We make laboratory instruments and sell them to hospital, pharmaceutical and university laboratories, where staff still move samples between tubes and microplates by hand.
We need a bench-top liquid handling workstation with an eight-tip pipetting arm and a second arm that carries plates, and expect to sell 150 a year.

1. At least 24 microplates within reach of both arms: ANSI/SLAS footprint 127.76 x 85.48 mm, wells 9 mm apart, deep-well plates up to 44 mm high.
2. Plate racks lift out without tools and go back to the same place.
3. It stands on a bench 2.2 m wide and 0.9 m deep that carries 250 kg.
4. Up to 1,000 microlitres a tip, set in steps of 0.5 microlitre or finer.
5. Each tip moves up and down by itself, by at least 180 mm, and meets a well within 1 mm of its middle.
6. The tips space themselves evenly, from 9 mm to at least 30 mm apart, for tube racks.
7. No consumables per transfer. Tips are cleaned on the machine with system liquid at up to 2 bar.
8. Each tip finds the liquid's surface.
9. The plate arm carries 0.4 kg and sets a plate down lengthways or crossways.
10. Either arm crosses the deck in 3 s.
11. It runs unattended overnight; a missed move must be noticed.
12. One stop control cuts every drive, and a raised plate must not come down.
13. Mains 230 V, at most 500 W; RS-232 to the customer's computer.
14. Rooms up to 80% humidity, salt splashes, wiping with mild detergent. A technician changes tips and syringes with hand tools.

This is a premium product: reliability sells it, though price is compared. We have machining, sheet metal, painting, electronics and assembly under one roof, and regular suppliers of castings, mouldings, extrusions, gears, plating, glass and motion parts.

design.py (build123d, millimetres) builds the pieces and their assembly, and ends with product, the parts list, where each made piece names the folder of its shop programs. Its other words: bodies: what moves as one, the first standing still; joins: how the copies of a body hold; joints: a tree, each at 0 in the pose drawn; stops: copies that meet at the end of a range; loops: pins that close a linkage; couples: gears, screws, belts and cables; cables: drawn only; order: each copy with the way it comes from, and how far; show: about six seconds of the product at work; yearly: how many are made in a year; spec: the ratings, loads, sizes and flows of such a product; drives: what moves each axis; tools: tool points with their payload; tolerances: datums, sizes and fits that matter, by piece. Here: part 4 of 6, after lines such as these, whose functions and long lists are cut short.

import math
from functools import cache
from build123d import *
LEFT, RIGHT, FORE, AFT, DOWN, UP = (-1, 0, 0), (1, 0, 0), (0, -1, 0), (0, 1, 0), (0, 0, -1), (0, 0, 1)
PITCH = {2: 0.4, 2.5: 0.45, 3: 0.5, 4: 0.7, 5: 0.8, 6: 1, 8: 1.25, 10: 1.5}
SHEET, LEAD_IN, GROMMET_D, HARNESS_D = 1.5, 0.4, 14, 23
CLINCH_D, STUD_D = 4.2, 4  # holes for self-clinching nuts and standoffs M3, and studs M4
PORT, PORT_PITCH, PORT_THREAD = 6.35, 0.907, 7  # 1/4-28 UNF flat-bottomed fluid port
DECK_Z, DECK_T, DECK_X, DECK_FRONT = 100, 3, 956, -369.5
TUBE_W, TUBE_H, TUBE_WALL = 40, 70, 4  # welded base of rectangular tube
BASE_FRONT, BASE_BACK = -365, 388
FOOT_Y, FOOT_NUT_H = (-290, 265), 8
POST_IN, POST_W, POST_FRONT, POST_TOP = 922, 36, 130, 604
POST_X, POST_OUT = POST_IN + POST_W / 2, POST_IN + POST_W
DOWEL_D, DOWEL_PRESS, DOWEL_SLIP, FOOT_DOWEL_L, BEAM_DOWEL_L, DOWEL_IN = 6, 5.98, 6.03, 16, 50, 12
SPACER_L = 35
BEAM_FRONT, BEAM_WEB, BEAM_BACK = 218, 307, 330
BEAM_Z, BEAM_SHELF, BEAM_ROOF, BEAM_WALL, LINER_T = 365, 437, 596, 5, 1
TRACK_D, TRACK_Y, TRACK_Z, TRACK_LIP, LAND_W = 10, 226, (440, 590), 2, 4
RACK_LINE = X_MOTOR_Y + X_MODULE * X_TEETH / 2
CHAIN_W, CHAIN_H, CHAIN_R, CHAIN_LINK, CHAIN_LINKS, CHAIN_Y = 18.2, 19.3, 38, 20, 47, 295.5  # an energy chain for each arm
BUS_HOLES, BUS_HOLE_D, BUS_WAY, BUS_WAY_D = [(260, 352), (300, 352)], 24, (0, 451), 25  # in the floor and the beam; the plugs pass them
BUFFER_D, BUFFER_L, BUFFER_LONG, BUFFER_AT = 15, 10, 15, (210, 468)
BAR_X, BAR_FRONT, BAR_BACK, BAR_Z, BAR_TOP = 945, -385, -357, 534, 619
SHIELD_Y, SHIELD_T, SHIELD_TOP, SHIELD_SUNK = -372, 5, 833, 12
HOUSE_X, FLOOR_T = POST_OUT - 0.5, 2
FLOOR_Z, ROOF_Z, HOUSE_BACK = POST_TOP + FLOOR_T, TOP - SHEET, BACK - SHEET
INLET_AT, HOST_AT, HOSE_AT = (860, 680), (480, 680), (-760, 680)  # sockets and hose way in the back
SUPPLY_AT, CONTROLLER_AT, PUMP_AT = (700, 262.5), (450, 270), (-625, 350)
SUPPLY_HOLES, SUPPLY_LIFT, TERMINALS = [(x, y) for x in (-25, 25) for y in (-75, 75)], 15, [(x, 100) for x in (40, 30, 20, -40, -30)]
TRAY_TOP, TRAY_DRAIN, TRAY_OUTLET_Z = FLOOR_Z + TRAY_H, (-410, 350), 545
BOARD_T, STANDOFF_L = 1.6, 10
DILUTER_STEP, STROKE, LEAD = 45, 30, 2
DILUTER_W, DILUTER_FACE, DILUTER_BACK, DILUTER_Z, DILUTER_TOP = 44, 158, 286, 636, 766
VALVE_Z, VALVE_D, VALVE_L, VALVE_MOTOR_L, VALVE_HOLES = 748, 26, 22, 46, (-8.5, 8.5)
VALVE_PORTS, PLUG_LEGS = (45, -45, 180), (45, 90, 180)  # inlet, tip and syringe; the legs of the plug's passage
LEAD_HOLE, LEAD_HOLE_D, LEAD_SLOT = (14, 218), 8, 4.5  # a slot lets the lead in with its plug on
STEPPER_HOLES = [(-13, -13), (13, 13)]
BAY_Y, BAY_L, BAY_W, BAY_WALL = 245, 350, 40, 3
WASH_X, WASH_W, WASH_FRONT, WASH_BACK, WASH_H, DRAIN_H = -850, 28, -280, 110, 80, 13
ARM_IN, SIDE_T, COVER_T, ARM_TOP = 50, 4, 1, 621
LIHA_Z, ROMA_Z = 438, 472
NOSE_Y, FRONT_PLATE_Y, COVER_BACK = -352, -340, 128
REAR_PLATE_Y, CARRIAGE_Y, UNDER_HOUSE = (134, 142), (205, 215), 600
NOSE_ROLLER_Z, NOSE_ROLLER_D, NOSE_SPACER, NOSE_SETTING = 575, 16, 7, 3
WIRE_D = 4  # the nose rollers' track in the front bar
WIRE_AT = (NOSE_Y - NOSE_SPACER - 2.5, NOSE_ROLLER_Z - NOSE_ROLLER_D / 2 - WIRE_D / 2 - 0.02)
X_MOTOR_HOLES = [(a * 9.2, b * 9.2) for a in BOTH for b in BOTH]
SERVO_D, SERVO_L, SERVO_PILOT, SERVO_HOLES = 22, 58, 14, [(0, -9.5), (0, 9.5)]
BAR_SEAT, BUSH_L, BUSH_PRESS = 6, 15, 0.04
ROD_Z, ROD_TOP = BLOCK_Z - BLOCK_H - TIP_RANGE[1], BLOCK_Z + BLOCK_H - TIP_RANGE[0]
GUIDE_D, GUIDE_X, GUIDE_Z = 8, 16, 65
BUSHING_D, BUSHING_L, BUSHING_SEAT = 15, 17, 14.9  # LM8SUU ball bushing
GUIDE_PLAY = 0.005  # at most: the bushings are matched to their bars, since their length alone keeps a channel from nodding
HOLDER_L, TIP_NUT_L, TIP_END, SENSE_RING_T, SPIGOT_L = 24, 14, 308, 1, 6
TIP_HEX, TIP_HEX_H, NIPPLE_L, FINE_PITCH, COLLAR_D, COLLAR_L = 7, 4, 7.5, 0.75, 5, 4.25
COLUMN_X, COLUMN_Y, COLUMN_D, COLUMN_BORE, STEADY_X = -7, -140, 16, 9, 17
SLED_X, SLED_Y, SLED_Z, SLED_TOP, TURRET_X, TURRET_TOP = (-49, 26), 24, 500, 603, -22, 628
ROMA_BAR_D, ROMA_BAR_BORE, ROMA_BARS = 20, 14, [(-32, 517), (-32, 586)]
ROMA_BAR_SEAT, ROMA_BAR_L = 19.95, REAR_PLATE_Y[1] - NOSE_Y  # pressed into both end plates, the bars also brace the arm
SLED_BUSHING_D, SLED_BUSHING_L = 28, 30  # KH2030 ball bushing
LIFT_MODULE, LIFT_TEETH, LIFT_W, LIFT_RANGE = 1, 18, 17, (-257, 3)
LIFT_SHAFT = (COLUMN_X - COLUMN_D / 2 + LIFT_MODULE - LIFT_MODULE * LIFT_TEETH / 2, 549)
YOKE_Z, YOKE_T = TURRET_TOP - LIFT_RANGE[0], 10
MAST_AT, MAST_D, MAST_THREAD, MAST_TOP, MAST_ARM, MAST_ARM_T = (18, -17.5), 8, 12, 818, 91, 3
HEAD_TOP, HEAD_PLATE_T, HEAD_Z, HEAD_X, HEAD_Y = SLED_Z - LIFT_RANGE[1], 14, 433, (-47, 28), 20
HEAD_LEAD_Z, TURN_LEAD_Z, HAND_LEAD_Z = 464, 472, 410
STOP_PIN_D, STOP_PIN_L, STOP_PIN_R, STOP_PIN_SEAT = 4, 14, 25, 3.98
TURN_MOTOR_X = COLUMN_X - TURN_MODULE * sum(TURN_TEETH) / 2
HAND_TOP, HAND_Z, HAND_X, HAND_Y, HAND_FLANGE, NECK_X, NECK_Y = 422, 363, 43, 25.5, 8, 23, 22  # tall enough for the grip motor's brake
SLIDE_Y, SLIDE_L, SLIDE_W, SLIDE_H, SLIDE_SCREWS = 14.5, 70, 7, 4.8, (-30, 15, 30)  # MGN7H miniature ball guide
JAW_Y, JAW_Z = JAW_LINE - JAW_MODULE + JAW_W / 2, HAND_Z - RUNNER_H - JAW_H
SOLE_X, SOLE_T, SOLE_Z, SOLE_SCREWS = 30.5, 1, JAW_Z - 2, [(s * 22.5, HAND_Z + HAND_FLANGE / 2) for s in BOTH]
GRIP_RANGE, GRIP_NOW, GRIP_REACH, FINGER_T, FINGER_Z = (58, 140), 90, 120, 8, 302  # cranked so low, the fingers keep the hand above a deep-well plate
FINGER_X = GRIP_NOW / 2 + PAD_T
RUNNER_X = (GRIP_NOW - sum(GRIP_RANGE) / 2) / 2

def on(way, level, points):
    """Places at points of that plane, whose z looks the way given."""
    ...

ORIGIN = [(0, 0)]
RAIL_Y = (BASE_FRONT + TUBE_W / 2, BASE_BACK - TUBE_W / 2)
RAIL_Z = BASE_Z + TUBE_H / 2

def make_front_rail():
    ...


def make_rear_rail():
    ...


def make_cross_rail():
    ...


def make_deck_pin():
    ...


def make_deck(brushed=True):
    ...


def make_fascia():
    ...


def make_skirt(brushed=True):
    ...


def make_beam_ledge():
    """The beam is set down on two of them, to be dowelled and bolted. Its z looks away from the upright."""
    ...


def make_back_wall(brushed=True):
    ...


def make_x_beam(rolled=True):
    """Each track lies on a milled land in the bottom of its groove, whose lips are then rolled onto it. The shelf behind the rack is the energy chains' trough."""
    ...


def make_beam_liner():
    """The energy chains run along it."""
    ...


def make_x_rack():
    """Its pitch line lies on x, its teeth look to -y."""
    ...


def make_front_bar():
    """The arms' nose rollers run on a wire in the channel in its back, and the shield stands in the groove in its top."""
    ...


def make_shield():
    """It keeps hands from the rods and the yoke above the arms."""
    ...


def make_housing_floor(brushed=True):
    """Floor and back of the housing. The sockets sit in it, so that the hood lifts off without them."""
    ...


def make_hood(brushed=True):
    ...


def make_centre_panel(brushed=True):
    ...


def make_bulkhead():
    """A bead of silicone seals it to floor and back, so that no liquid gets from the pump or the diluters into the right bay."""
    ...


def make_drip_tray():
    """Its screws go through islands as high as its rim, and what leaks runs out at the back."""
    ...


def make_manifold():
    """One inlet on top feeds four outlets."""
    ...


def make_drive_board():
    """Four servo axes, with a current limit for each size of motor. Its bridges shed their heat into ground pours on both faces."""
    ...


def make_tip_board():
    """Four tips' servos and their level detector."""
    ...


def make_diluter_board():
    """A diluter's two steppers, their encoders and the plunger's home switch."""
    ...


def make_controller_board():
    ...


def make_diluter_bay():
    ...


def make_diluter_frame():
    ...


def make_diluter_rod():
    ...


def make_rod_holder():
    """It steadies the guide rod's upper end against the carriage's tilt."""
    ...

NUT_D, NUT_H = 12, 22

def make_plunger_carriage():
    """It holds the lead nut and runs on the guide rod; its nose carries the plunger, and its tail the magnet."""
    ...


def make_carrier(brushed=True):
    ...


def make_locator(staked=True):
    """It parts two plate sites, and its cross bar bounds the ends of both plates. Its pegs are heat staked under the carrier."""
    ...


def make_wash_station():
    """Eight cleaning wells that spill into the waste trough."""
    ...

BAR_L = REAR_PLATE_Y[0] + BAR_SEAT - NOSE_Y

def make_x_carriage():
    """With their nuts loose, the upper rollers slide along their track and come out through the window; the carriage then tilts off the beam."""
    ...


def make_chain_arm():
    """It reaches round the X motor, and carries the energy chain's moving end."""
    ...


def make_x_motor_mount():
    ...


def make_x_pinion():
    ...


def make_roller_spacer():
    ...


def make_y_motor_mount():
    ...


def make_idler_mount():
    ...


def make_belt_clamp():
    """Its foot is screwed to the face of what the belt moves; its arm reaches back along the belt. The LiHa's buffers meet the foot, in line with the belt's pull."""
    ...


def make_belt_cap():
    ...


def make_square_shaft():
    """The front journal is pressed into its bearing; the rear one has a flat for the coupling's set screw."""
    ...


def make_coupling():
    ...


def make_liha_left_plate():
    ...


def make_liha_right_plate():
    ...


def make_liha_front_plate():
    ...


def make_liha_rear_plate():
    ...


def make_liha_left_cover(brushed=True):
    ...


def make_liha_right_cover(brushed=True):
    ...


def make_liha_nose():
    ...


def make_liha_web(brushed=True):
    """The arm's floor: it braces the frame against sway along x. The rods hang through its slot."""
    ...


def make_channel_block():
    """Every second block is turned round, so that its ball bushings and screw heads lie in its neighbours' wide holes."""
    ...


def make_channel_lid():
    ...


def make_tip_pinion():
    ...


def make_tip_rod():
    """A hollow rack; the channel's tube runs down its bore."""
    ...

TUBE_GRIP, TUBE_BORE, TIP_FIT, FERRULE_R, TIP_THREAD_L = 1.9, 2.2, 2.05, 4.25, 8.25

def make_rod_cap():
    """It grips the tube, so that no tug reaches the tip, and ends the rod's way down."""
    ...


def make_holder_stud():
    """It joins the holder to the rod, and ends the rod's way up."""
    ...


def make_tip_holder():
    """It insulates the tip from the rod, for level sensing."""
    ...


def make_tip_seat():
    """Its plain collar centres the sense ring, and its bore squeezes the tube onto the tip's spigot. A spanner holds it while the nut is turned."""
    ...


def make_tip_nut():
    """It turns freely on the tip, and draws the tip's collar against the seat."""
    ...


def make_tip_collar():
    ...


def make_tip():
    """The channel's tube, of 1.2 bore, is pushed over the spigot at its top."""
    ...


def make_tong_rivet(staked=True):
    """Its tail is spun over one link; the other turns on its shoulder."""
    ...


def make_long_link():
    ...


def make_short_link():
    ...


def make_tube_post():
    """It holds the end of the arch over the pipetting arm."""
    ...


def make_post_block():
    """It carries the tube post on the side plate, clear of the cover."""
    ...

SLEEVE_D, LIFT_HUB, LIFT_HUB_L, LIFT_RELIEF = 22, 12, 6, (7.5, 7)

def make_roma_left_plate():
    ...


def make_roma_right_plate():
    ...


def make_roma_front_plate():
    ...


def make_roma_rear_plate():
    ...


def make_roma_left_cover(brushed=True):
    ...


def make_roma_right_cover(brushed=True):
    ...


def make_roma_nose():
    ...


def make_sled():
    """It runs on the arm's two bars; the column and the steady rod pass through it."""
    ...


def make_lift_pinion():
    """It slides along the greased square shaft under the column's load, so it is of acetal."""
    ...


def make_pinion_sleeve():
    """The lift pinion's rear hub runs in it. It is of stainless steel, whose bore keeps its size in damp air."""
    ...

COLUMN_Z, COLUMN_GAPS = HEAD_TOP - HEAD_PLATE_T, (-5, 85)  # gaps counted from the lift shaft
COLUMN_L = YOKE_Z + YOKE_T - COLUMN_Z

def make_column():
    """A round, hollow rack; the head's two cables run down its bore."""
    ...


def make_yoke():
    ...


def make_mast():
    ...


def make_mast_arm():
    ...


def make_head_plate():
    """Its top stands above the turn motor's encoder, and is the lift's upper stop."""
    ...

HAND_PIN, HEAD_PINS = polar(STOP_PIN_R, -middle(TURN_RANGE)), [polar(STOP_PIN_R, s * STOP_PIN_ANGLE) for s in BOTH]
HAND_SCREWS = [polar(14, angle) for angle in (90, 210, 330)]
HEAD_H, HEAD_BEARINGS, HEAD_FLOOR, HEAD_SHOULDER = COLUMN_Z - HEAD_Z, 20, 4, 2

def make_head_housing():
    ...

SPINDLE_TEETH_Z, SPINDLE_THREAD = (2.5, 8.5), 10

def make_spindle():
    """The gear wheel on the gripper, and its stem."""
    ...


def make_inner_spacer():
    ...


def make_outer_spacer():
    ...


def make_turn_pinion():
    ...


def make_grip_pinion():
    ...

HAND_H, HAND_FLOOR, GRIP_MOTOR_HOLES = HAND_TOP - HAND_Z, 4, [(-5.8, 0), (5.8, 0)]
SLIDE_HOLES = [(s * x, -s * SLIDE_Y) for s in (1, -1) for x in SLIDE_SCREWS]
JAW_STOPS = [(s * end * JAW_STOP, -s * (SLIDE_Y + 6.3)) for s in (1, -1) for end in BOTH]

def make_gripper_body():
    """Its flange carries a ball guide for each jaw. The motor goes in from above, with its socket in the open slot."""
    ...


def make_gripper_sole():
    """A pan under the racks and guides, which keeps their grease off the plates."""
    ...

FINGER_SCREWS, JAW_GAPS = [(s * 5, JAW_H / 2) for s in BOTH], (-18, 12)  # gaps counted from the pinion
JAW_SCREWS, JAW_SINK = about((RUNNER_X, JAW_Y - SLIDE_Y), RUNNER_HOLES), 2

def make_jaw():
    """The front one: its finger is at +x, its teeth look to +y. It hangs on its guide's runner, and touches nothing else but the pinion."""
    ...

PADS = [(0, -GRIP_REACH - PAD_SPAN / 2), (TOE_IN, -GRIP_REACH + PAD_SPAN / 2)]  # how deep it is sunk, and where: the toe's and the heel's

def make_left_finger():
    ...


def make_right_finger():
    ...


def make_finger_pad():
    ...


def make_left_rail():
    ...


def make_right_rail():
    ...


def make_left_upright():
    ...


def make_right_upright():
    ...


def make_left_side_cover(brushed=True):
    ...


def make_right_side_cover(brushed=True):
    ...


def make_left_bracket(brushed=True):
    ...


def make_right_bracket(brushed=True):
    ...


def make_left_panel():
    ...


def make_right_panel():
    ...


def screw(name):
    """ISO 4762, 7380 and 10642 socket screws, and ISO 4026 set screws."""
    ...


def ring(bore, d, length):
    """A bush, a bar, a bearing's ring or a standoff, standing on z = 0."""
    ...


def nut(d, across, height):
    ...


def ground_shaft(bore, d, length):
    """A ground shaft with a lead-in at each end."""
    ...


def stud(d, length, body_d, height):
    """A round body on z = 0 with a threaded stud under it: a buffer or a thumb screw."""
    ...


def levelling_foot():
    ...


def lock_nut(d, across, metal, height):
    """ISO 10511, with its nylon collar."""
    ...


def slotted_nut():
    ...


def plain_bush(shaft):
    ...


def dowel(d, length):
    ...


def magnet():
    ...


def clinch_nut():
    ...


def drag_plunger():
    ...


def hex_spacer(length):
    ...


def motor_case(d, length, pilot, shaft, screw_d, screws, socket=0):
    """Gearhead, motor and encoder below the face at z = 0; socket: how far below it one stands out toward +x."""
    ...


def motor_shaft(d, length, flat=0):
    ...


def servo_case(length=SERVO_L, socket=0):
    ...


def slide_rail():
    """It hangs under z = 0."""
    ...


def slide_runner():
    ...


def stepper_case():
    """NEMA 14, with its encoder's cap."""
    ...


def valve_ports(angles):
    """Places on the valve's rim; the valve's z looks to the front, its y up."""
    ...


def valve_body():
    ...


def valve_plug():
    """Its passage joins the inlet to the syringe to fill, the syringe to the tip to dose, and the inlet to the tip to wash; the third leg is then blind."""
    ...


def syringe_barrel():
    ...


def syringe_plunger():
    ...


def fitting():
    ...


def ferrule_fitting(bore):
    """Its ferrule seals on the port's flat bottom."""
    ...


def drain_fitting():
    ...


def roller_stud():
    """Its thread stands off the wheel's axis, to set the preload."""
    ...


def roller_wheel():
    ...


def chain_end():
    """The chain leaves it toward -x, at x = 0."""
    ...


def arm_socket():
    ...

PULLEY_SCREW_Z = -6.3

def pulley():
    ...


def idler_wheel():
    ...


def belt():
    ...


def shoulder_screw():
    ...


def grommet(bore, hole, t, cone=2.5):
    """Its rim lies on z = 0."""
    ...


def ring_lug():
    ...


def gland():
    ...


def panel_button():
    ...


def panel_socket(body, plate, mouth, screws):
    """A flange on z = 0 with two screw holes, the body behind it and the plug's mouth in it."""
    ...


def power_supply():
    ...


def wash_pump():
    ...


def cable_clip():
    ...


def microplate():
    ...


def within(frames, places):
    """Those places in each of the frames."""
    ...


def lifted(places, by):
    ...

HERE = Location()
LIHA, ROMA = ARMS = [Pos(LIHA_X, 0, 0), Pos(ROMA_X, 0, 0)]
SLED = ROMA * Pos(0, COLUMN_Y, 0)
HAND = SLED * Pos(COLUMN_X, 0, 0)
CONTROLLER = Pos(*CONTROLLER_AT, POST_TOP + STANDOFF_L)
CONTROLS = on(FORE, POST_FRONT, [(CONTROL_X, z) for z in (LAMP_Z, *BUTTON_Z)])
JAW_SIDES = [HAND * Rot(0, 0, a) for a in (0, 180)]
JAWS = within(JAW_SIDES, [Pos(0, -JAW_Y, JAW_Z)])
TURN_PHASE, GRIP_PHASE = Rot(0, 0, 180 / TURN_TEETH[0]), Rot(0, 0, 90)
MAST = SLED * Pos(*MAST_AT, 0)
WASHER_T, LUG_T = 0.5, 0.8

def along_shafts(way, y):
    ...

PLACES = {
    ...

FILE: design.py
    "Stop pin": within([HAND], on(UP, HEAD_Z - STOP_PIN_L / 2, HEAD_PINS) + on(UP, HAND_TOP - STOP_PIN_L / 2, [HAND_PIN])),
    "Spindle screw": within([HAND], on(UP, HAND_TOP + SPINDLE_TEETH_Z[1], HAND_SCREWS)),
    "Grip motor screw": within([HAND], on(DOWN, HAND_Z, GRIP_MOTOR_HOLES)),
    "Jaw rail": within(JAW_SIDES, [Pos(0, -SLIDE_Y, HAND_Z)]),
    "Jaw runner": within(JAW_SIDES, [Pos(RUNNER_X, -SLIDE_Y, HAND_Z)]),
    "Jaw rail screw": within([HAND], on(DOWN, HAND_Z - SLIDE_H + 2.3, SLIDE_HOLES)),
    "Jaw stop screw": within([HAND], on(DOWN, HAND_Z, JAW_STOPS)),
    "Jaw": JAWS,
    "Jaw screw": within(JAWS, on(DOWN, JAW_SINK, JAW_SCREWS)),
    "Sole screw": within([HAND], on(FORE, -HAND_Y - SOLE_T, SOLE_SCREWS) + on(AFT, HAND_Y + SOLE_T, SOLE_SCREWS)),
    "Finger screw": within(JAWS, on(RIGHT, FINGER_X + FINGER_T, FINGER_SCREWS)),
    "Finger pad": [HAND * Pos(s * (FINGER_X + sunk), y, FINGER_Z + 1) * Rot(0, 0, 90 - 90 * s) for s in (1, -1) for sunk, y in PADS],
}

if __name__ == "__main__":
    assembly = Compound(children=[
        Pos(0, RAIL_Y[0], RAIL_Z) * make_front_rail(),  # Front rail-1
        Pos(0, RAIL_Y[1], RAIL_Z) * make_rear_rail(),  # Rear rail-1
        Pos(TUBE_W / 2 - DECK_X, 0, RAIL_Z) * make_left_rail(),  # Left rail-1
        Pos(DECK_X - TUBE_W / 2, 0, RAIL_Z) * make_right_rail(),  # Right rail-1
        *[at * make_cross_rail() for at in PLACES["Cross rail"]],  # Cross rail
        *[at * nut(10, 17, FOOT_NUT_H) for at in PLACES["Foot weld nut"]],  # Foot weld nut
        *[at * levelling_foot() for at in PLACES["Foot"]],  # Foot
        *[at * nut(10, 16, 5) for at in PLACES["Foot lock nut"]],  # Foot lock nut
        Pos(0, 0, DECK_Z) * make_deck(),  # Deck-1
        *[at * make_deck_pin() for at in PLACES["Deck pin"]],  # Deck pin
        *[at * screw("ISO10642 M4x10") for at in PLACES["Deck screw"]],  # Deck screw
        HERE * make_fascia(),  # Fascia-1
        *[at * screw("ISO7380 M4x12") for at in PLACES["Fascia screw"]],  # Fascia screw
        *[at * make_skirt() for at in PLACES["Skirt"]],  # Skirt
        *[at * screw("ISO7380 M4x8") for at in PLACES["Skirt screw"]],  # Skirt screw
        Pos(-POST_X, 0, 0) * make_left_upright(),  # Left upright-1
        Pos(POST_X, 0, 0) * make_right_upright(),  # Right upright-1
        *[at * screw("ISO4762 M8x20") for at in PLACES["Base bolt"]],  # Base bolt
        *[at * dowel(DOWEL_D, FOOT_DOWEL_L) for at in PLACES["Foot dowel"]],  # Foot dowel
        *[at * make_beam_ledge() for at in PLACES["Beam ledge"]],  # Beam ledge
        *[at * screw("ISO4762 M5x25") for at in PLACES["Ledge screw"]],  # Ledge screw
        *[at * dowel(DOWEL_D, BEAM_DOWEL_L) for at in PLACES["Beam dowel"]],  # Beam dowel
        HERE * make_x_beam(),  # X beam-1
        *[at * screw("ISO4762 M8x55") for at in PLACES["Beam bolt"]],  # Beam bolt
        *[at * ground_shaft(0, TRACK_D, 2 * POST_IN - 1) for at in PLACES["Track"]],  # Track
        Pos(0, BEAM_WEB, 0) * make_beam_liner(),  # Beam liner-1
        Pos(0, RACK_LINE, BEAM_SHELF) * make_x_rack(),  # X rack-1
        *[at * screw("ISO4762 M4x16") for at in PLACES["Rack screw"]],  # Rack screw
        *[at * screw("ISO4762 M4x6") for at in PLACES["Home flag screw"]],  # Home flag screw
        *[at * stud(4, 5, BUFFER_D, BUFFER_L) for at in PLACES["Buffer"]],  # Buffer
        *[at * stud(4, 5, BUFFER_D, BUFFER_LONG) for at in PLACES["Long buffer"]],  # Long buffer
        *[at * hex_spacer(SPACER_L) for at in PLACES["Cover spacer"]],  # Cover spacer
        Pos(-POST_OUT, 0, 0) * make_left_side_cover(),  # Left side cover-1
        Pos(POST_OUT, 0, 0) * make_right_side_cover(),  # Right side cover-1
        *[at * screw("ISO7380 M4x8") for at in PLACES["Side cover screw"]],  # Side cover screw
        Pos(0, BASE_BACK, 0) * make_back_wall(),  # Back wall-1
        *[at * screw("ISO7380 M4x8") for at in PLACES["Wall screw"]],  # Wall screw
        HERE * make_left_bracket(),  # Left bracket-1
        HERE * make_right_bracket(),  # Right bracket-1
        *[at * screw("ISO7380 M5x10") for at in PLACES["Bracket screw"]],  # Bracket screw
        HERE * make_front_bar(),  # Front bar-1
        on(RIGHT, 0.5 - BAR_X, [WIRE_AT])[0] * ring(0, WIRE_D, 2 * BAR_X - 1),  # Front track-1
        *[at * screw("ISO7380 M5x16") for at in PLACES["Bar screw"]],  # Bar screw
        Pos(0, SHIELD_Y, 0) * make_shield(),  # Shield-1
        *[at * screw("ISO4026 M4x12") for at in PLACES["Shield screw"]],  # Shield screw
        HERE * make_housing_floor(),  # Housing floor-1
        *[at * screw("ISO4762 M8x20") for at in PLACES["Floor bolt"]],  # Floor bolt
        *[at * screw("ISO7380 M4x8") for at in PLACES["Floor screw"]],  # Floor screw
        *[at * make_bulkhead() for at in PLACES["Bulkhead"]],  # Bulkhead
        HERE * make_left_panel(),  # Left panel-1
        HERE * make_right_panel(),  # Right panel-1
        Pos(0, POST_FRONT, 0) * make_centre_panel(),  # Centre panel-1
        *[at * clinch_nut() for at in PLACES["Sheet nut"]],  # Sheet nut
        *[at * screw("ISO7380 M3x6") for at in PLACES["Centre screw"]],  # Centre screw
        *[at * screw("ISO7380 M3x6") for at in PLACES["Panel screw"]],  # Panel screw
        HERE * make_hood(),  # Hood-1
        *[at * screw("ISO7380 M3x6") for at in PLACES["Hood screw"]],  # Hood screw
        *[at * stud(3, 6, 20, 10) for at in PLACES["Roof knob"]],  # Roof knob
        *[at * gland() for at in PLACES["Arch gland"]],  # Arch gland
        *[at * nut(20, 26, 6) for at in PLACES["Gland nut"]],  # Gland nut
        CONTROLS[0] * stud(12, 20, 15, 4),  # Ready lamp-1
        CONTROLS[1] * panel_button(),  # Start button-1
        CONTROLS[2] * panel_button(),  # Stop button-1
        *[at * nut(12, 18, 6) for at in PLACES["Control nut"]],  # Control nut
        on(AFT, HOUSE_BACK, [INLET_AT])[0] * panel_socket((28, 47.5, 35), (48, 54), (22, 16), 20),  # Mains inlet-1
        on(AFT, HOUSE_BACK, [HOST_AT])[0] * panel_socket((18.5, 10.5, 10), (31, 12.5), (16, 8), 12.5),  # Host socket-1
        *[at * screw("ISO7380 M3x8") for at in PLACES["Socket screw"]],  # Socket screw
        *[at * nut(3, 5.5, 2.4) for at in PLACES["Socket nut"]],  # Socket nut
        *[at * grommet(9, GROMMET_D, FLOOR_T) for at in PLACES["Hose grommet"]],  # Hose grommet
        *[at * grommet(9, GROMMET_D, SHEET) for at in PLACES["Drain grommet"]],  # Drain grommet
        *[at * grommet(5, BUS_HOLE_D, FLOOR_T) for at in PLACES["Bus grommet"]],  # Bus grommet
        *[at * grommet(5, LEAD_HOLE_D, SHEET) for at in PLACES["Lead grommet"]],  # Lead grommet
        Pos(*SUPPLY_AT, FLOOR_Z + SUPPLY_LIFT) * power_supply(),  # Power supply-1
        *[at * hex_spacer(SUPPLY_LIFT) for at in PLACES["Supply spacer"]],  # Supply spacer
        *[at * screw("ISO7380 M4x8") for at in PLACES["Supply screw"]],  # Supply screw
        *[at * ring(0, STUD_D, 10) for at in PLACES["Earth stud"]],  # Earth stud
        *[at * ring(4.3, 8, WASHER_T) for at in PLACES["Earth lock washer"]],  # Earth lock washer
        *[at * ring_lug() for at in PLACES["Earth lug"]],  # Earth lug
        *[at * nut(4, 7, 3.2) for at in PLACES["Earth nut"]],  # Earth nut
        *[at * screw("ISO7380 M4x8") for at in PLACES["Earth screw"]],  # Earth screw
        CONTROLLER * make_controller_board(),  # Controller board-1
        Pos(0, 0, FLOOR_Z) * make_drip_tray(),  # Drip tray-1
        Pos(*PUMP_AT, TRAY_TOP) * wash_pump(),  # Wash pump-1
        *[at * screw("ISO7380 M4x30") for at in PLACES["Pump screw"]],  # Pump screw
        *[at * lock_nut(4, 7, 3.2, 5) for at in PLACES["Pump nut"]],  # Pump nut
        *[at * make_manifold() for at in PLACES["Manifold"]],  # Manifold
        *[at * screw("ISO4762 M3x45") for at in PLACES["Manifold screw"]],  # Manifold screw
        *[at * fitting() for at in PLACES["Fitting"]],  # Fitting
        *[at * ferrule_fitting(2.2) for at in PLACES["Outlet fitting"]],  # Outlet fitting
        *[at * ferrule_fitting(3.2) for at in PLACES["Feed fitting"]],  # Feed fitting
        *[at * make_tip_board() for at in PLACES["Tip board"]],  # Tip board
        *[at * make_drive_board() for at in PLACES["Drive board"]],  # Drive board
        *[at * make_diluter_board() for at in PLACES["Diluter board"]],  # Diluter board
        *[at * ring(3, CLINCH_D, STANDOFF_L) for at in PLACES["Standoff"]],  # Standoff
        *[at * screw("ISO7380 M3x6") for at in PLACES["Board screw"]],  # Board screw
        Pos(0, BAY_Y, (FLOOR_Z + DILUTER_Z) / 2) * make_diluter_bay(),  # Diluter bay-1
        *[at * screw("ISO10642 M3x6") for at in PLACES["Bay screw"]],  # Bay screw
        *[at * make_diluter_frame() for at in PLACES["Diluter frame"]],  # Diluter frame
        *[at * screw("ISO7380 M3x6") for at in PLACES["Diluter screw"]],  # Diluter screw
        *[at * stepper_case() for at in PLACES["Plunger motor"]],  # Plunger motor
        *[at * motor_shaft(8, 64) for at in PLACES["Lead screw"]],  # Lead screw
        *[at * screw("ISO7380 M3x6") for at in PLACES["Plunger motor screw"]],  # Plunger motor screw
        *[at * make_diluter_rod() for at in PLACES["Diluter rod"]],  # Diluter rod
        *[at * screw("ISO7380 M3x6") for at in PLACES["Diluter rod screw"]],  # Diluter rod screw
        *[at * make_rod_holder() for at in PLACES["Rod holder"]],  # Rod holder
        *[at * screw("ISO7380 M3x6") for at in PLACES["Rod holder screw"]],  # Rod holder screw
        *[at * make_plunger_carriage() for at in PLACES["Plunger carriage"]],  # Plunger carriage
        *[at * ring(8, NUT_D + 0.08, NUT_H) for at in PLACES["Lead nut"]],  # Lead nut
        *[at * magnet() for at in PLACES["Home magnet"]],  # Home magnet
        *[at * motor_case(25, VALVE_MOTOR_L, 7, 4, 3, tuple((x, 0) for x in VALVE_HOLES)) for at in PLACES["Valve motor"]],  # Valve motor
        *[at * motor_shaft(4, 8.4, 6.9) for at in PLACES["Valve shaft"]],  # Valve shaft
        *[at * valve_body() for at in PLACES["Valve"]],  # Valve
        *[at * valve_plug() for at in PLACES["Valve plug"]],  # Valve plug
        *[at * screw("ISO4762 M3x25") for at in PLACES["Valve screw"]],  # Valve screw
        *[at * syringe_barrel() for at in PLACES["Syringe barrel"]],  # Syringe barrel
        *[at * syringe_plunger() for at in PLACES["Syringe plunger"]],  # Syringe plunger
        *[at * stud(3, 12, 10, 5) for at in PLACES["Plunger screw"]],  # Plunger screw
        *[at * make_carrier() for at in PLACES["Carrier"]],  # Carrier
        *[at * make_locator() for at in PLACES["Locator"]],  # Locator
        *[at * microplate() for at in PLACES["Microplate"]],  # Microplate
        Pos(WASH_X, 0, DECK_Z) * make_wash_station(),  # Wash station-1
        *[at * drain_fitting() for at in PLACES["Drain fitting"]],  # Drain fitting
        *[at * make_x_carriage() for at in PLACES["X carriage"]],  # X carriage
        *[at * roller_stud() for at in PLACES["Roller stud"]],  # Roller stud
        *[at * roller_wheel() for at in PLACES["Roller"]],  # Roller
        *[at * lock_nut(8, 13, 6.8, 9.2) for at in PLACES["Roller nut"]],  # Roller nut
        *[at * arm_socket() for at in PLACES["Arm socket"]],  # Arm socket
        *[at * make_chain_arm() for at in PLACES["Chain arm"]],  # Chain arm
        *[at * screw("ISO7380 M4x10") for at in PLACES["Chain arm screw"]],  # Chain arm screw
        *[at * chain_end() for at in PLACES["Fixed chain end"]],  # Fixed chain end
        *[at * chain_end() for at in PLACES["Moving chain end"]],  # Moving chain end
        *[at * screw("ISO7380 M3x8") for at in PLACES["Trough screw"]],  # Trough screw
        *[at * screw("ISO7380 M3x6") for at in PLACES["Chain end screw"]],  # Chain end screw
        *[at * make_x_motor_mount() for at in PLACES["X motor mount"]],  # X motor mount
        *[at * screw("ISO4762 M4x20") for at in PLACES["X mount screw"]],  # X mount screw
        *[at * motor_case(32, 105, 21, 6, 3, tuple(X_MOTOR_HOLES)) for at in PLACES["X motor"]],  # X motor
        *[at * motor_shaft(6, 25, 16) for at in PLACES["X motor shaft"]],  # X motor shaft
        *[at * screw("ISO4762 M3x14") for at in PLACES["X motor screw"]],  # X motor screw
        *[at * make_x_pinion() for at in PLACES["X pinion"]],  # X pinion
        *[at * screw("ISO4026 M4x5") for at in PLACES["X pinion screw"]],  # X pinion screw
        *[at * ring(0, 5, 30) for at in PLACES["X home switch"]],  # X home switch
        *[at * ring(0, 5, 30) for at in PLACES["Y home switch"]],  # Y home switch
        *[at * nut(5, 8, 2.5) for at in PLACES["Switch nut"]],  # Switch nut
        LIHA * Pos(-ARM_IN, 0, 0) * make_liha_left_plate(),  # LiHa left plate-1
        LIHA * Pos(ARM_IN, 0, 0) * make_liha_right_plate(),  # LiHa right plate-1
        LIHA * make_liha_front_plate(),  # LiHa front plate-1
        LIHA * make_liha_rear_plate(),  # LiHa rear plate-1
        LIHA * make_liha_left_cover(),  # LiHa left cover-1
        LIHA * make_liha_right_cover(),  # LiHa right cover-1
        LIHA * Pos(0, NOSE_Y, 0) * make_liha_nose(),  # LiHa nose-1
        LIHA * Pos(0, 0, LIHA_Z + 4) * make_liha_web(),  # LiHa web-1
        *[at * screw("ISO7380 M3x8") for at in PLACES["Web screw"]],  # Web screw
        ROMA * Pos(-ARM_IN, 0, 0) * make_roma_left_plate(),  # RoMa left plate-1
        ROMA * Pos(ARM_IN, 0, 0) * make_roma_right_plate(),  # RoMa right plate-1
        ROMA * make_roma_front_plate(),  # RoMa front plate-1
        ROMA * make_roma_rear_plate(),  # RoMa rear plate-1
        ROMA * make_roma_left_cover(),  # RoMa left cover-1
        ROMA * make_roma_right_cover(),  # RoMa right cover-1
        ROMA * Pos(0, NOSE_Y, 0) * make_roma_nose(),  # RoMa nose-1
        *[at * grommet(HARNESS_D - 2, HARNESS_D, REAR_PLATE_Y[1] - REAR_PLATE_Y[0]) for at in PLACES["Harness grommet"]],  # Harness grommet
        *[at * grommet(9, GROMMET_D, COVER_T, SIDE_T + 1) for at in PLACES["Sense grommet"]],  # Sense grommet
        *[at * screw("ISO10642 M4x12") for at in PLACES["Front plate screw"]],  # Front plate screw
        *[at * screw("ISO10642 M4x12") for at in PLACES["Rear plate screw"]],  # Rear plate screw
        *[at * screw("ISO10642 M4x12") for at in PLACES["Carriage screw"]],  # Carriage screw
        *[at * screw("ISO7380 M3x5") for at in PLACES["Arm cover screw"]],  # Arm cover screw
        *[at * screw("ISO7380 M3x8") for at in PLACES["Nose screw"]],  # Nose screw
        *[at * make_roller_spacer() for at in PLACES["Roller spacer"]],  # Roller spacer
        *[at * ring(5, 8.5, 5) for at in PLACES["Nose bearing"]],  # Nose bearing
        *[at * ring(8.6, NOSE_ROLLER_D, 5) for at in PLACES["Nose roller"]],  # Nose roller
        *[at * screw("ISO4762 M5x30") for at in PLACES["Nose roller screw"]],  # Nose roller screw
        *[at * nut(5, 8, 4.7) for at in PLACES["Nose roller nut"]],  # Nose roller nut
        *[at * make_y_motor_mount() for at in PLACES["Y motor mount"]],  # Y motor mount
        *[at * screw("ISO7380 M4x12") for at in PLACES["Y mount screw"]],  # Y mount screw
        *[at * servo_case() for at in PLACES["Belt motor"]],  # Belt motor
        *[at * motor_shaft(4, 14, 9) for at in PLACES["Belt motor shaft"]],  # Belt motor shaft
        *[at * screw("ISO4762 M2x12") for at in PLACES["Belt motor screw"]],  # Belt motor screw
        *[at * pulley() for at in PLACES["Pulley"]],  # Pulley
        *[at * screw("ISO4026 M3x4") for at in PLACES["Pulley screw"]],  # Pulley screw
        *[at * make_idler_mount() for at in PLACES["Idler mount"]],  # Idler mount
        *[at * screw("ISO4762 M3x16") for at in PLACES["Idler mount screw"]],  # Idler mount screw
        *[at * ring(3.1, 5, 12) for at in PLACES["Idler sleeve"]],  # Idler sleeve
        *[at * idler_wheel() for at in PLACES["Idler"]],  # Idler
        *[at * screw("ISO4762 M3x20") for at in PLACES["Idler screw"]],  # Idler screw
        *[at * belt() for at in PLACES["Belt"]],  # Belt
        *[at * make_belt_clamp() for at in PLACES["Belt clamp"]],  # Belt clamp
        *[at * screw("ISO10642 M3x10") for at in PLACES["Belt clamp screw"]],  # Belt clamp screw
        *[at * make_belt_cap() for at in PLACES["Belt cap"]],  # Belt cap
        *[at * screw("ISO7380 M2.5x6") for at in PLACES["Belt cap screw"]],  # Belt cap screw
        *[at * servo_case() for at in PLACES["Tip motor"]],  # Tip motor
        *[at * motor_shaft(4, 14, 9) for at in PLACES["Tip motor shaft"]],  # Tip motor shaft
        along_shafts(FORE, REAR_PLATE_Y[1])[-1] * servo_case(90),  # Lift motor-1
        along_shafts(FORE, REAR_PLATE_Y[1])[-1] * motor_shaft(4, 14, 9),  # Lift motor shaft-1
        *[at * screw("ISO4762 M2x12") for at in PLACES["Shaft motor screw"]],  # Shaft motor screw
        *[at * make_coupling() for at in PLACES["Coupling"]],  # Coupling
        *[at * screw("ISO4026 M3x3") for at in PLACES["Coupling motor screw"]],  # Coupling motor screw
        *[at * screw("ISO4026 M3x3") for at in PLACES["Coupling shaft screw"]],  # Coupling shaft screw
        *[at * make_square_shaft() for at in PLACES["Square shaft"]],  # Square shaft
        *[at * ring(4, 5.6, 4) for at in PLACES["Shaft bearing inner"]],  # Shaft bearing inner
        *[at * ring(5.7, 9, 4) for at in PLACES["Shaft bearing outer"]],  # Shaft bearing outer
        *[at * ring(0, GUIDE_D - GUIDE_PLAY, BAR_L) for at in PLACES["LiHa bar"]],  # LiHa bar
        *[at * make_channel_block() for at in PLACES["Channel block"]],  # Channel block
        *[at * ring(GUIDE_D, BUSHING_D, BUSHING_L) for at in PLACES["Channel bushing"]],  # Channel bushing
        *[at * drag_plunger() for at in PLACES["Drag plunger"]],  # Drag plunger
        *[at * make_channel_lid() for at in PLACES["Channel lid"]],  # Channel lid
        *[at * screw("ISO7380 M2.5x8") for at in PLACES["Lid screw"]],  # Lid screw
        *[at * make_tip_pinion() for at in PLACES["Tip pinion"]],  # Tip pinion
        *[at * make_tip_rod() for at in PLACES["Tip rod"]],  # Tip rod
        *[at * make_rod_cap() for at in PLACES["Rod cap"]],  # Rod cap
        *[at * make_holder_stud() for at in PLACES["Holder stud"]],  # Holder stud
        *[at * make_tip_holder() for at in PLACES["Tip holder"]],  # Tip holder
        *[at * ring(6.1, 2 * FERRULE_R, SENSE_RING_T) for at in PLACES["Sense ring"]],  # Sense ring
        *[at * make_tip_seat() for at in PLACES["Tip seat"]],  # Tip seat
        *[at * make_tip_collar() for at in PLACES["Tip collar"]],  # Tip collar
        *[at * make_tip_nut() for at in PLACES["Tip nut"]],  # Tip nut
        *[at * make_tip() for at in PLACES["Tip"]],  # Tip
        *[at * make_long_link() for at in PLACES["Long link"]],  # Long link
        *[at * make_short_link() for at in PLACES["Short link"]],  # Short link
        *[at * make_tong_rivet() for at in PLACES["Tong rivet"]],  # Tong rivet
        *[at * shoulder_screw() for at in PLACES["Tong screw"]],  # Tong screw
        LIHA * make_post_block(),  # Post block-1
        *[at * screw("ISO10642 M4x12") for at in PLACES["Post block screw"]],  # Post block screw
        LIHA * make_tube_post(),  # Tube post-1
        *[at * screw("ISO7380 M4x10") for at in PLACES["Tube post screw"]],  # Tube post screw
        *[at * ground_shaft(ROMA_BAR_BORE, ROMA_BAR_D - 0.01, ROMA_BAR_L) for at in PLACES["RoMa bar"]],  # RoMa bar
        SLED * make_sled(),  # Sled-1
        *[at * ring(ROMA_BAR_D + 0.01, SLED_BUSHING_D + BUSH_PRESS, SLED_BUSHING_L) for at in PLACES["Sled bushing"]],  # Sled bushing
        *[at * plain_bush(COLUMN_D) for at in PLACES["Column bush"]],  # Column bush
        *[at * plain_bush(GUIDE_D) for at in PLACES["Small bush"]],  # Small bush
        SLED * on(FORE, -LIFT_W / 2 - 0.1, [LIFT_SHAFT])[0] * plain_bush(LIFT_HUB),  # Pinion bush-1
        SLED * on(AFT, -LIFT_W / 2 - LIFT_HUB_L, [LIFT_SHAFT])[0] * make_lift_pinion(),  # Lift pinion-1
        SLED * on(AFT, LIFT_W / 2 + 0.1, [LIFT_SHAFT])[0] * make_pinion_sleeve(),  # Pinion sleeve-1
        *[at * screw("ISO7380 M3x10") for at in PLACES["Sleeve screw"]],  # Sleeve screw
        SLED * Pos(COLUMN_X, 0, COLUMN_Z) * make_column(),  # Column-1
        SLED * Pos(STEADY_X, 0, COLUMN_Z) * ring(0, GUIDE_D - 0.01, COLUMN_L),  # Steady rod-1
        SLED * Pos(0, 0, YOKE_Z) * make_yoke(),  # Yoke-1
        *[at * screw("ISO4026 M4x4") for at in PLACES["Column screw"]],  # Column screw
        MAST * Pos(0, 0, TURRET_TOP) * make_mast(),  # Mast-1
        MAST * Pos(0, 0, MAST_TOP) * make_mast_arm(),  # Mast arm-1
        MAST * Pos(MAST_ARM, 0, MAST_TOP + MAST_ARM_T) * cable_clip(),  # Cable clip-1
        *[at * screw("ISO7380 M3x8") for at in PLACES["Mast screw"]],  # Mast screw
        SLED * Pos(0, 0, COLUMN_Z) * make_head_plate(),  # Head plate-1
        SLED * Pos(0, 0, HEAD_Z) * make_head_housing(),  # Head housing-1
        *[at * screw("ISO4762 M3x16") for at in PLACES["Head screw"]],  # Head screw
        SLED * on(DOWN, HEAD_Z + HEAD_FLOOR, [(TURN_MOTOR_X, 0)])[0] * servo_case(socket=TURN_LEAD_Z - HEAD_Z - HEAD_FLOOR),  # Turn motor-1
        SLED * Pos(TURN_MOTOR_X, 0, 0) * TURN_PHASE * on(DOWN, HEAD_Z + HEAD_FLOOR, ORIGIN)[0] * motor_shaft(4, 14, 7.5),  # Turn motor shaft-1
        *[at * screw("ISO4762 M2x8") for at in PLACES["Turn motor screw"]],  # Turn motor screw
        SLED * Pos(TURN_MOTOR_X, 0, HAND_TOP + 2) * TURN_PHASE * make_turn_pinion(),  # Turn pinion-1
        *[at * ring(10, 12.9, 5) for at in PLACES["Head bearing inner"]],  # Head bearing inner
        *[at * ring(13, 19, 5) for at in PLACES["Head bearing outer"]],  # Head bearing outer
        HAND * Pos(0, 0, HAND_TOP) * make_spindle(),  # Spindle-1
        HAND * Pos(0, 0, HEAD_Z + HEAD_SHOULDER + 5) * make_inner_spacer(),  # Inner spacer-1
        HAND * Pos(0, 0, HEAD_Z + HEAD_SHOULDER + 5) * make_outer_spacer(),  # Outer spacer-1
        HAND * Pos(0, 0, HEAD_Z + HEAD_BEARINGS) * ring(10.1, 12.8, 1),  # Spindle washer-1
        HAND * Pos(0, 0, HEAD_Z + HEAD_BEARINGS + 1) * slotted_nut(),  # Spindle nut-1
        *[at * dowel(STOP_PIN_D, STOP_PIN_L) for at in PLACES["Stop pin"]],  # Stop pin
        *[at * screw("ISO10642 M3x16") for at in PLACES["Spindle screw"]],  # Spindle screw
        HAND * Pos(0, 0, HAND_Z) * make_gripper_body(),  # Gripper body-1
        HAND * on(DOWN, HAND_Z + HAND_FLOOR, ORIGIN)[0] * motor_case(16, 54, 7, 3, 2, tuple(GRIP_MOTOR_HOLES), HAND_LEAD_Z - HAND_Z - HAND_FLOOR),  # Grip motor-1
        HAND * GRIP_PHASE * on(DOWN, HAND_Z + HAND_FLOOR, ORIGIN)[0] * motor_shaft(3, 19, 7.5),  # Grip motor shaft-1
        *[at * screw("ISO4762 M2x8") for at in PLACES["Grip motor screw"]],  # Grip motor screw
        HAND * Pos(0, 0, JAW_Z) * GRIP_PHASE * make_grip_pinion(),  # Grip pinion-1
        *[at * slide_rail() for at in PLACES["Jaw rail"]],  # Jaw rail
        *[at * slide_runner() for at in PLACES["Jaw runner"]],  # Jaw runner
        *[at * screw("ISO4762 M2x6") for at in PLACES["Jaw rail screw"]],  # Jaw rail screw
        *[at * make_jaw() for at in PLACES["Jaw"]],  # Jaw
        *[at * screw("ISO4762 M2x8") for at in PLACES["Jaw screw"]],  # Jaw screw
        *[at * screw("ISO4762 M3x6") for at in PLACES["Jaw stop screw"]],  # Jaw stop screw
        HAND * make_gripper_sole(),  # Gripper sole-1
        *[at * screw("ISO7380 M3x6") for at in PLACES["Sole screw"]],  # Sole screw
        HAND * Pos(FINGER_X, 0, 0) * make_right_finger(),  # Right finger-1
        HAND * Pos(-FINGER_X, 0, 0) * make_left_finger(),  # Left finger-1
        *[at * screw("ISO7380 M3x16") for at in PLACES["Finger screw"]],  # Finger screw
        *[at * make_finger_pad() for at in PLACES["Finger pad"]],  # Finger pad
    ])


# ================================================================ The product
S235, DC01, STAINLESS, STAINLESS_303 = "mild steel S235", "steel DC01", "stainless steel 304", "stainless steel 303"
EXTRUDED, MILLED, AL_SHEET, BRASS, POM = "aluminium 6063-T6", "aluminium 6061-T6", "aluminium 5052-H32", "brass C360", "acetal (POM)"
WHITE, ANODISED, BLACK, BLACK_PLASTIC, BUSH = "#e4e0d6 paint", "aluminium", "#1b1b1d paint", "black plastic", "#55585a plastic"
X_MOTOR = "DC servo gearmotor 32, 24 V 40 W, 50 mNm, 10:1, encoder"

SERVO = "DC servo gearmotor 22, 24 V 10 W, 12 mNm, 14:1, encoder"
BELT_MOTOR = "DC servo gearmotor 22, 24 V 12 W, 17 mNm, 14:1, encoder"
LIFT_MOTOR = "DC servo gearmotor 22, 24 V 12 W, 17 mNm, 29:1, encoder and spring-applied brake"
TURN_MOTOR = "DC servo gearmotor 22, 24 V 6 W, 8 mNm, 29:1, encoder, JST SH socket"
GRIP_MOTOR = "DC servo gearmotor 16, 24 V 2 W, 2 mNm, 76:1, encoder and spring-applied brake of 3 mNm, JST SH sockets"
PLUNGER_MOTOR = "stepper motor NEMA 14 with lead screw 8 x 2, 24 V 0.8 A, 0.1 Nm, magnetic encoder"
VALVE_MOTOR = "geared stepper motor 25, 24 V 0.3 A, 30:1, 0.2 Nm, encoder"
VALVE = "three-port rotary valve with bypass position and end stops, PCTFE, ports 1/4-28"
SYRINGE = "glass syringe 1000 microlitres, bore 6.5, stroke 30, PTFE seal"
ROLLER = "U-groove track roller 30 x 14 for a shaft of 10, with ball bearings and eccentric stud M8"
IDLER = "timing belt idler GT2, 20 teeth, with ball bearings"
JAW_GUIDE = "miniature linear ball guide MGN7H, light preload, rail 70 long"


def thread(d, start, end, at=(0, 0), male=False, pitch=None):
    return {"male": male, "d": d, "pitch": pitch or PITCH[d], "from": [*at, start], "to": [*at, end]}


def nipple_thread(level, way):
    return thread(6, level + way * 1.5, level + way * NIPPLE_L, male=True, pitch=FINE_PITCH)


def made(material, finish, threads=None):
    return {"material": material, "finish": finish, **({"threads": threads} if threads else {})}


def bought(name, finish, grams, threads=None):
    return {"bought": name, "finish": finish, "grams": grams, **({"threads": threads} if threads else {})}


SERVO_THREADS = [thread(2, 0, -5, at) for at in SERVO_HOLES]
SWITCH_THREAD, FERRULE_THREAD = [thread(5, 0, 30, male=True, pitch=0.5)], [thread(PORT, 1, -5.5, male=True, pitch=PORT_PITCH)]
PIECES = {
    # Base and deck
    "Front rail": made(S235, WHITE),
    "Rear rail": made(S235, WHITE),
    "Left rail": made(S235, WHITE),
    "Right rail": made(S235, WHITE),
    "Cross rail": made(S235, WHITE),
    "Foot weld nut": {**bought("hexagon weld nut DIN 929 M10", WHITE, 10, [thread(10, 0, FOOT_NUT_H)]), "material": S235},
    "Foot": bought("levelling foot M10 x 34, pad 40", BLACK_PLASTIC, 60, [thread(10, 11, 45, male=True)]),
    "Foot lock nut": {"bought": "ISO4035 M10"},
    "Deck pin": made(POM, "#3a2c26 plastic"),
    "Deck": made(STAINLESS, "stainless steel"),
    "Deck screw": {"bought": "ISO10642 M4x10"},
    "Fascia": made(EXTRUDED, WHITE),
    "Fascia screw": {"bought": "ISO7380 M4x12"},
    "Skirt": made(AL_SHEET, WHITE),
    "Skirt screw": {"bought": "ISO7380 M4x8"},
    # Uprights, X beam and front bar
    "Left upright": made(EXTRUDED, ANODISED),
    "Right upright": made(EXTRUDED, ANODISED),
    "Base bolt": {"bought": "ISO4762 M8x20"},
    "Foot dowel": bought("hardened dowel pin ISO 8734 6 m6 x 16", "steel", 3.5),
    "Beam ledge": made(MILLED, ANODISED),
    "Ledge screw": {"bought": "ISO4762 M5x25"},
    "Beam dowel": bought("hardened dowel pin with extraction thread ISO 8735 6 m6 x 50", "steel", 10),
    "X beam": {**made(EXTRUDED, ANODISED), "set": True},
    "Beam bolt": {"bought": "ISO4762 M8x55"},
    "Track": bought("hardened and ground shaft 10 h6 x 1843, ends chamfered", "chrome", 1136),
    "Beam liner": made("ABS", "#2b2622 plastic"),
    "X rack": made("steel C45", "steel"),
    "Rack screw": {"bought": "ISO4762 M4x16"},
    "Home flag screw": {"bought": "ISO4762 M4x6"},
    "Buffer": bought("rubber buffer 15 x 10 with M4 stud, 70 Shore A", "black rubber", 4, [thread(4, 0, -5, male=True)]),
    "Long buffer": bought("rubber buffer 15 x 15 with M4 stud", "black rubber", 5, [thread(4, 0, -5, male=True)]),
    "Cover spacer": bought("hexagon spacer M4 x 35, male and female", "zinc steel", 11, [thread(4, 0, -6, male=True), thread(4, SPACER_L, SPACER_L - 10)]),
    "Left side cover": made(DC01, WHITE),
    "Right side cover": made(DC01, WHITE),
    "Side cover screw": {"bought": "ISO7380 M4x8"},
    "Back wall": made(DC01, "#151614 paint"),
    "Wall screw": {"bought": "ISO7380 M4x8"},
    "Left bracket": made(DC01, "#c9c3b6 paint"),
    "Right bracket": made(DC01, "#c9c3b6 paint"),
    "Bracket screw": {"bought": "ISO7380 M5x10"},
    "Front bar": made(EXTRUDED, "#9b9a9c paint"),
    "Front track": bought("hardened and ground shaft 4 h6 x 1889", "chrome", 186),
    "Bar screw": {"bought": "ISO7380 M5x16"},
    "Shield": made("acrylic", "clear"),
    "Shield screw": bought("set screw M4 x 12 with nylon tip", "stainless steel", 0.8, [thread(4, 0, -12, male=True)]),
    # Top housing
    "Housing floor": made(DC01, WHITE),
    "Floor bolt": {"bought": "ISO4762 M8x20"},
    "Floor screw": {"bought": "ISO7380 M4x8"},
    "Bulkhead": made(DC01, WHITE),
    "Left panel": made(DC01, WHITE),
    "Right panel": made(DC01, WHITE),
    "Centre panel": made(DC01, WHITE),
    "Sheet nut": {"bought": "CLINCH M3"},
    "Centre screw": {"bought": "ISO7380 M3x6"},
    "Panel screw": {"bought": "ISO7380 M3x6"},
    "Hood": made(DC01, WHITE),
    "Hood screw": {"bought": "ISO7380 M3x6"},
    "Roof knob": bought("knurled thumb screw M3 x 6, head 20", BLACK_PLASTIC, 4, [thread(3, 0, -6, male=True)]),
    "Arch gland": bought("straight fitting for corrugated conduit of 20, thread M20 x 1.5", BLACK_PLASTIC, 12, [thread(20, 0, -12, male=True, pitch=1.5)]),
    "Gland nut": bought("polyamide lock nut M20 x 1.5", BLACK_PLASTIC, 3, [thread(20, 0, 6, pitch=1.5)]),
    "Ready lamp": bought("panel lamp M12, LED 24 V 20 mA", "#1e241c plastic", 6, [thread(12, 0, -20, male=True, pitch=1)]),
    "Start button": bought("panel push button M12, 24 V 2 A, make contact", "#26241f plastic", 9, [thread(12, 0, -20, male=True, pitch=1)]),
    "Stop button": bought("latching panel push button M12, 24 V 2 A, two positive-opening break contacts", "#26241f plastic", 9, [thread(12, 0, -20, male=True, pitch=1)]),
    "Control nut": {"bought": "ISO4035 M12x1"},
    "Mains inlet": bought("IEC 60320 C14 inlet with two-pole switch and fuses T 6.3 A, 250 V", BLACK_PLASTIC, 45),
    "Host socket": bought("D-sub 9 panel socket, RS-232", "zinc steel", 6),
    "Socket screw": {"bought": "ISO7380 M3x8"},
    "Socket nut": {"bought": "ISO4032 M3"},
    "Hose grommet": {**bought("grommet 9 in 14, for sheet of 2", "black rubber", 1), "material": "rubber"},
    "Drain grommet": {**bought("grommet 9 in 14, for sheet of 1.5", "black rubber", 1), "material": "rubber"},
    "Bus grommet": {**bought("slit strain relief grommet for a cable of 5, hole 24, sheet of 2", "black rubber", 4), "material": "rubber"},
    "Lead grommet": {**bought("slit grommet 5 in 8, for sheet of 1.5", "black rubber", 0.3), "material": "rubber"},
    "Power supply": bought("enclosed power supply with fan and finger-safe terminals, 100-240 V to 24 V 21 A 500 W", "aluminium", 1300, [thread(4, 0, 7, at) for at in SUPPLY_HOLES]),
    "Supply spacer": bought("hexagon spacer M4 x 15, male and female", "zinc steel", 4, [thread(4, 0, -6, male=True), thread(4, SUPPLY_LIFT, SUPPLY_LIFT - 10)]),
    "Supply screw": {"bought": "ISO7380 M4x8"},
    "Earth stud": {"bought": "STUD M4x10"},
    "Earth lock washer": bought("serrated lock washer DIN 6798 A4.3", "zinc steel", 0.1),
    "Earth lug": bought("crimp ring terminal M4, 1.5 mm2", "tin", 1),
    "Earth nut": {"bought": "ISO4032 M4"},
    "Earth screw": {"bought": "ISO7380 M4x8"},
    "Controller board": made("FR4", "green"),
    "Drip tray": made("PP", "white plastic"),
    "Wash pump": bought("diaphragm wash pump with relief valve and push-in ports, 24 V 20 W", "#d8d4c8 plastic", 900),
    "Pump screw": {"bought": "ISO7380 M4x30"},
    "Pump nut": {"bought": "ISO10511 M4"},
    "Manifold": made(POM, "white plastic"),
    "Manifold screw": {"bought": "ISO4762 M3x45"},
    "Fitting": bought("tube fitting 1/4-28 UNF for a flanged tube of 2", "#cfc8bc plastic", 1, [thread(PORT, 0, -6, male=True, pitch=PORT_PITCH)]),
    "Outlet fitting": bought("flangeless fitting 1/4-28 UNF with ferrule, for a tube of 2", "#cfc8bc plastic", 1, FERRULE_THREAD),
    "Feed fitting": bought("flangeless fitting 1/4-28 UNF with ferrule, for a tube of 3", "#cfc8bc plastic", 1, FERRULE_THREAD),
    # Boards
    "Tip board": made("FR4", "green"),
    "Drive board": made("FR4", "green"),
    "Diluter board": made("FR4", "green"),
    "Standoff": {"bought": "STANDOFF M3x10"},
    "Board screw": {"bought": "ISO7380 M3x6"},
    # Diluters
    "Diluter bay": made(EXTRUDED, ANODISED),
    "Bay screw": {"bought": "ISO10642 M3x6"},
    "Diluter frame": made(DC01, "#2c2523 paint"),
    "Diluter screw": {"bought": "ISO7380 M3x6"},
    "Plunger motor": bought(PLUNGER_MOTOR, "black paint", 130, [thread(3, 0, -6, at) for at in STEPPER_HOLES]),
    "Lead screw": bought(PLUNGER_MOTOR, "stainless steel", 40, [thread(8, 3, 64, male=True, pitch=LEAD)]),
    "Plunger motor screw": {"bought": "ISO7380 M3x6"},
    "Diluter rod": made(STAINLESS_303, "stainless steel"),
    "Diluter rod screw": {"bought": "ISO7380 M3x6"},
    "Rod holder": made(MILLED, ANODISED),
    "Rod holder screw": {"bought": "ISO7380 M3x6"},
    "Plunger carriage": made(POM, BLACK_PLASTIC),
    "Lead nut": bought("plain round nut for lead screw 8 x 2, 12 x 22, knurled", "brass", 11, [thread(8, 0, NUT_H, pitch=LEAD)]),
    "Home magnet": {"bought": "MAGNET 4x2"},
    "Valve motor": bought(VALVE_MOTOR, "zinc steel", 80, [thread(3, 0, -7.5, (x, 0)) for x in VALVE_HOLES]),
    "Valve shaft": bought(VALVE_MOTOR, "stainless steel", 1.5),
    "Valve": bought(VALVE, "#b9b0a6 plastic", 20, [{"male": False, "d": PORT, "pitch": PORT_PITCH, "from": list(at.position), "to": list(lifted([at],
        -6)[0].position)} for at in valve_ports(VALVE_PORTS)]),
    "Valve plug": bought(VALVE, "white plastic", 2),
    "Valve screw": {"bought": "ISO4762 M3x25"},
    "Syringe barrel": {**bought(SYRINGE, "clear", 9, [thread(PORT, 0, 6, male=True, pitch=PORT_PITCH)]), "material": "glass"},
    "Syringe plunger": bought(SYRINGE, "stainless steel", 5, [thread(3, 0, 5)]),
    "Plunger screw": bought("knurled thumb screw M3 x 12, head 10", "stainless steel", 4, [thread(3, 0, -12, male=True)]),
    # Carriers and wash station
    "Carrier": made(AL_SHEET, ANODISED),
    "Locator": {**made(POM, "white plastic"), "set": True},
    "Microplate": {**bought("96-well microplate, ANSI/SLAS", "clear", 60), "material": "PS", "prop": True},
    "Wash station": made("PP", "#d6c79c plastic"),
    "Drain fitting": bought("PP push-in fitting M10 x 1 with seal, for a hose of 8", "white plastic", 3, [thread(10, 0, -7, male=True, pitch=1)]),
    # X carriages
    "X carriage": made(MILLED, ANODISED),
    "Roller stud": bought(ROLLER, "steel", 20, [thread(8, -6, -21, male=True)]),
    "Roller": bought(ROLLER, "steel", 50),
    "Roller nut": {"bought": "ISO7040 M8"},
    "Arm socket": bought("M12 panel socket, L-coded, 5 poles, 12 A, with leads", "nickel", 15, [thread(12, 0, -9, male=True, pitch=1)]),
    "Chain arm": made(STAINLESS, "stainless steel"),
    "Chain arm screw": {"bought": "ISO7380 M4x10"},
    "Fixed chain end": bought(f"fixed end bracket with cable tie comb, sold on its energy chain 18.2 x 19.3, bend radius {CHAIN_R}, {CHAIN_LINKS} links of {CHAIN_LINK}", BLACK_PLASTIC, 5),
    "Moving chain end": bought("moving end bracket with cable tie comb, for energy chain 18.2 x 19.3", BLACK_PLASTIC, 5),
    "Trough screw": {"bought": "ISO7380 M3x8"},
    "Chain end screw": {"bought": "ISO7380 M3x6"},
    "X motor mount": made(MILLED, ANODISED),
    "X mount screw": {"bought": "ISO4762 M4x20"},
    "X motor": bought(X_MOTOR, "black paint", 420, [thread(3, 0, -7.5, at) for at in X_MOTOR_HOLES]),
    "X motor shaft": bought(X_MOTOR, "steel", 7),
    "X motor screw": {"bought": "ISO4762 M3x14"},
    "X pinion": made(BRASS, "brass"),
    "X pinion screw": {"bought": "ISO4026 M4x5"},
    "X home switch": bought("inductive switch M5 x 0.5 x 30, range 2.5, 24 V PNP", "stainless steel", 5, SWITCH_THREAD),
    "Y home switch": bought("diffuse optical switch M5 x 0.5 x 30, range 10, 24 V PNP", "stainless steel", 5, SWITCH_THREAD),
    "Switch nut": {"bought": "ISO4035 M5x0.5"},
    # Arm frames and covers
    "LiHa left plate": made(MILLED, ANODISED),
    "LiHa right plate": made(MILLED, ANODISED),
    "LiHa front plate": made(MILLED, ANODISED),
    "LiHa rear plate": made(MILLED, ANODISED),
    "LiHa left cover": made(AL_SHEET, WHITE),
    "LiHa right cover": made(AL_SHEET, WHITE),
    "LiHa nose": made(AL_SHEET, WHITE),
    "LiHa web": made(AL_SHEET, WHITE),
    "Web screw": {"bought": "ISO7380 M3x8"},
    "RoMa left plate": made(MILLED, ANODISED),
    "RoMa right plate": made(MILLED, ANODISED),
    "RoMa front plate": made(MILLED, ANODISED),
    "RoMa rear plate": made(MILLED, ANODISED),
    "RoMa left cover": made(AL_SHEET, WHITE),
    "RoMa right cover": made(AL_SHEET, WHITE),
    "RoMa nose": made(AL_SHEET, WHITE),
    "Harness grommet": {**bought("grommet 21 in 23, for plate of 8", "black rubber", 1), "material": "rubber"},
    "Sense grommet": {**bought("long grommet 9 in 14, for sheet of 1", "black rubber", 1), "material": "rubber"},
    "Front plate screw": {"bought": "ISO10642 M4x12"},
    "Rear plate screw": {"bought": "ISO10642 M4x12"},
    "Carriage screw": {"bought": "ISO10642 M4x12"},
    "Arm cover screw": {"bought": "ISO7380 M3x5"},
    "Nose screw": {"bought": "ISO7380 M3x8"},
    "Roller spacer": made(STAINLESS_303, "stainless steel"),
    "Nose bearing": {"bought": "BEARING 625"},
    "Nose roller": {"bought": "BEARING 625"},
    "Nose roller screw": {"bought": "ISO4762 M5x30"},
    "Nose roller nut": {"bought": "ISO4032 M5"},
    # Belt drives: LiHa Y, spread, RoMa Y
    "Y motor mount": made(MILLED, ANODISED),
    "Y mount screw": {"bought": "ISO7380 M4x12"},
    "Belt motor": bought(BELT_MOTOR, "black paint", 130, SERVO_THREADS),
    "Belt motor shaft": bought(BELT_MOTOR, "steel", 2),
    "Belt motor screw": {"bought": "ISO4762 M2x12"},
    "Pulley": bought("timing pulley GT2, 20 teeth, bore 4", "aluminium", 5, [{"male": False, "d": 3, "pitch": 0.5, "from": [6, 0, PULLEY_SCREW_Z], "to": [2, 0,
        PULLEY_SCREW_Z]}]),
    "Pulley screw": {"bought": "ISO4026 M3x4"},
    "Idler mount": made(MILLED, ANODISED),
    "Idler mount screw": {"bought": "ISO4762 M3x16"},
    "Idler sleeve": bought(IDLER, "steel", 1),
    "Idler": bought(IDLER, "aluminium", 4),
    "Idler screw": {"bought": "ISO4762 M3x20"},
    "Belt": {**bought("timing belt GT2 x 6, 1032 long", "black rubber", 9), "material": "rubber"},
    "Belt clamp": made(MILLED, ANODISED),
    "Belt clamp screw": {"bought": "ISO10642 M3x10"},
    "Belt cap": made(STAINLESS, "stainless steel"),
    "Belt cap screw": {"bought": "ISO7380 M2.5x6"},
    # Square shafts: eight tips and the gripper's lift
    "Tip motor": bought(SERVO, "black paint", 115, SERVO_THREADS),
    "Tip motor shaft": bought(SERVO, "steel", 2),
    "Lift motor": bought(LIFT_MOTOR, "black paint", 190, SERVO_THREADS),
    "Lift motor shaft": bought(LIFT_MOTOR, "steel", 2),
    "Shaft motor screw": {"bought": "ISO4762 M2x12"},
    "Coupling": made(STAINLESS_303, "stainless steel"),
    "Coupling motor screw": {"bought": "ISO4026 M3x3"},
    "Coupling shaft screw": {"bought": "ISO4026 M3x3"},
    "Square shaft": made(STAINLESS_303, "stainless steel"),
    "Shaft bearing inner": {"bought": "BEARING 684"},
    "Shaft bearing outer": {"bought": "BEARING 684"},
    # Pipetting channels
    "LiHa bar": bought(f"hardened and ground shaft 8 h5 x {BAR_L}", "chrome", 194),
    "Channel block": made(POM, BLACK_PLASTIC),
    "Channel bushing": bought("linear ball bushing LM8SUU, 8 x 15 x 17, precision class", "steel", 11),
    "Drag plunger": bought("spring plunger M3 x 7 with flat acetal pin, 7 N, with locking patch", "stainless steel", 0.3, [thread(3, 0.3, 7.3, male=True)]),
    "Channel lid": made(STAINLESS, "stainless steel"),
    "Lid screw": {"bought": "ISO7380 M2.5x8"},
    "Tip pinion": made(BRASS, "brass"),
    "Tip rod": made(EXTRUDED, "#55504a anodised aluminium", [thread(4, 0, 9), thread(4, ROD_TOP - ROD_Z, ROD_TOP - ROD_Z - 9)]),
    "Rod cap": made(POM, BLACK_PLASTIC, [thread(4, -1.5, -7, male=True)]),
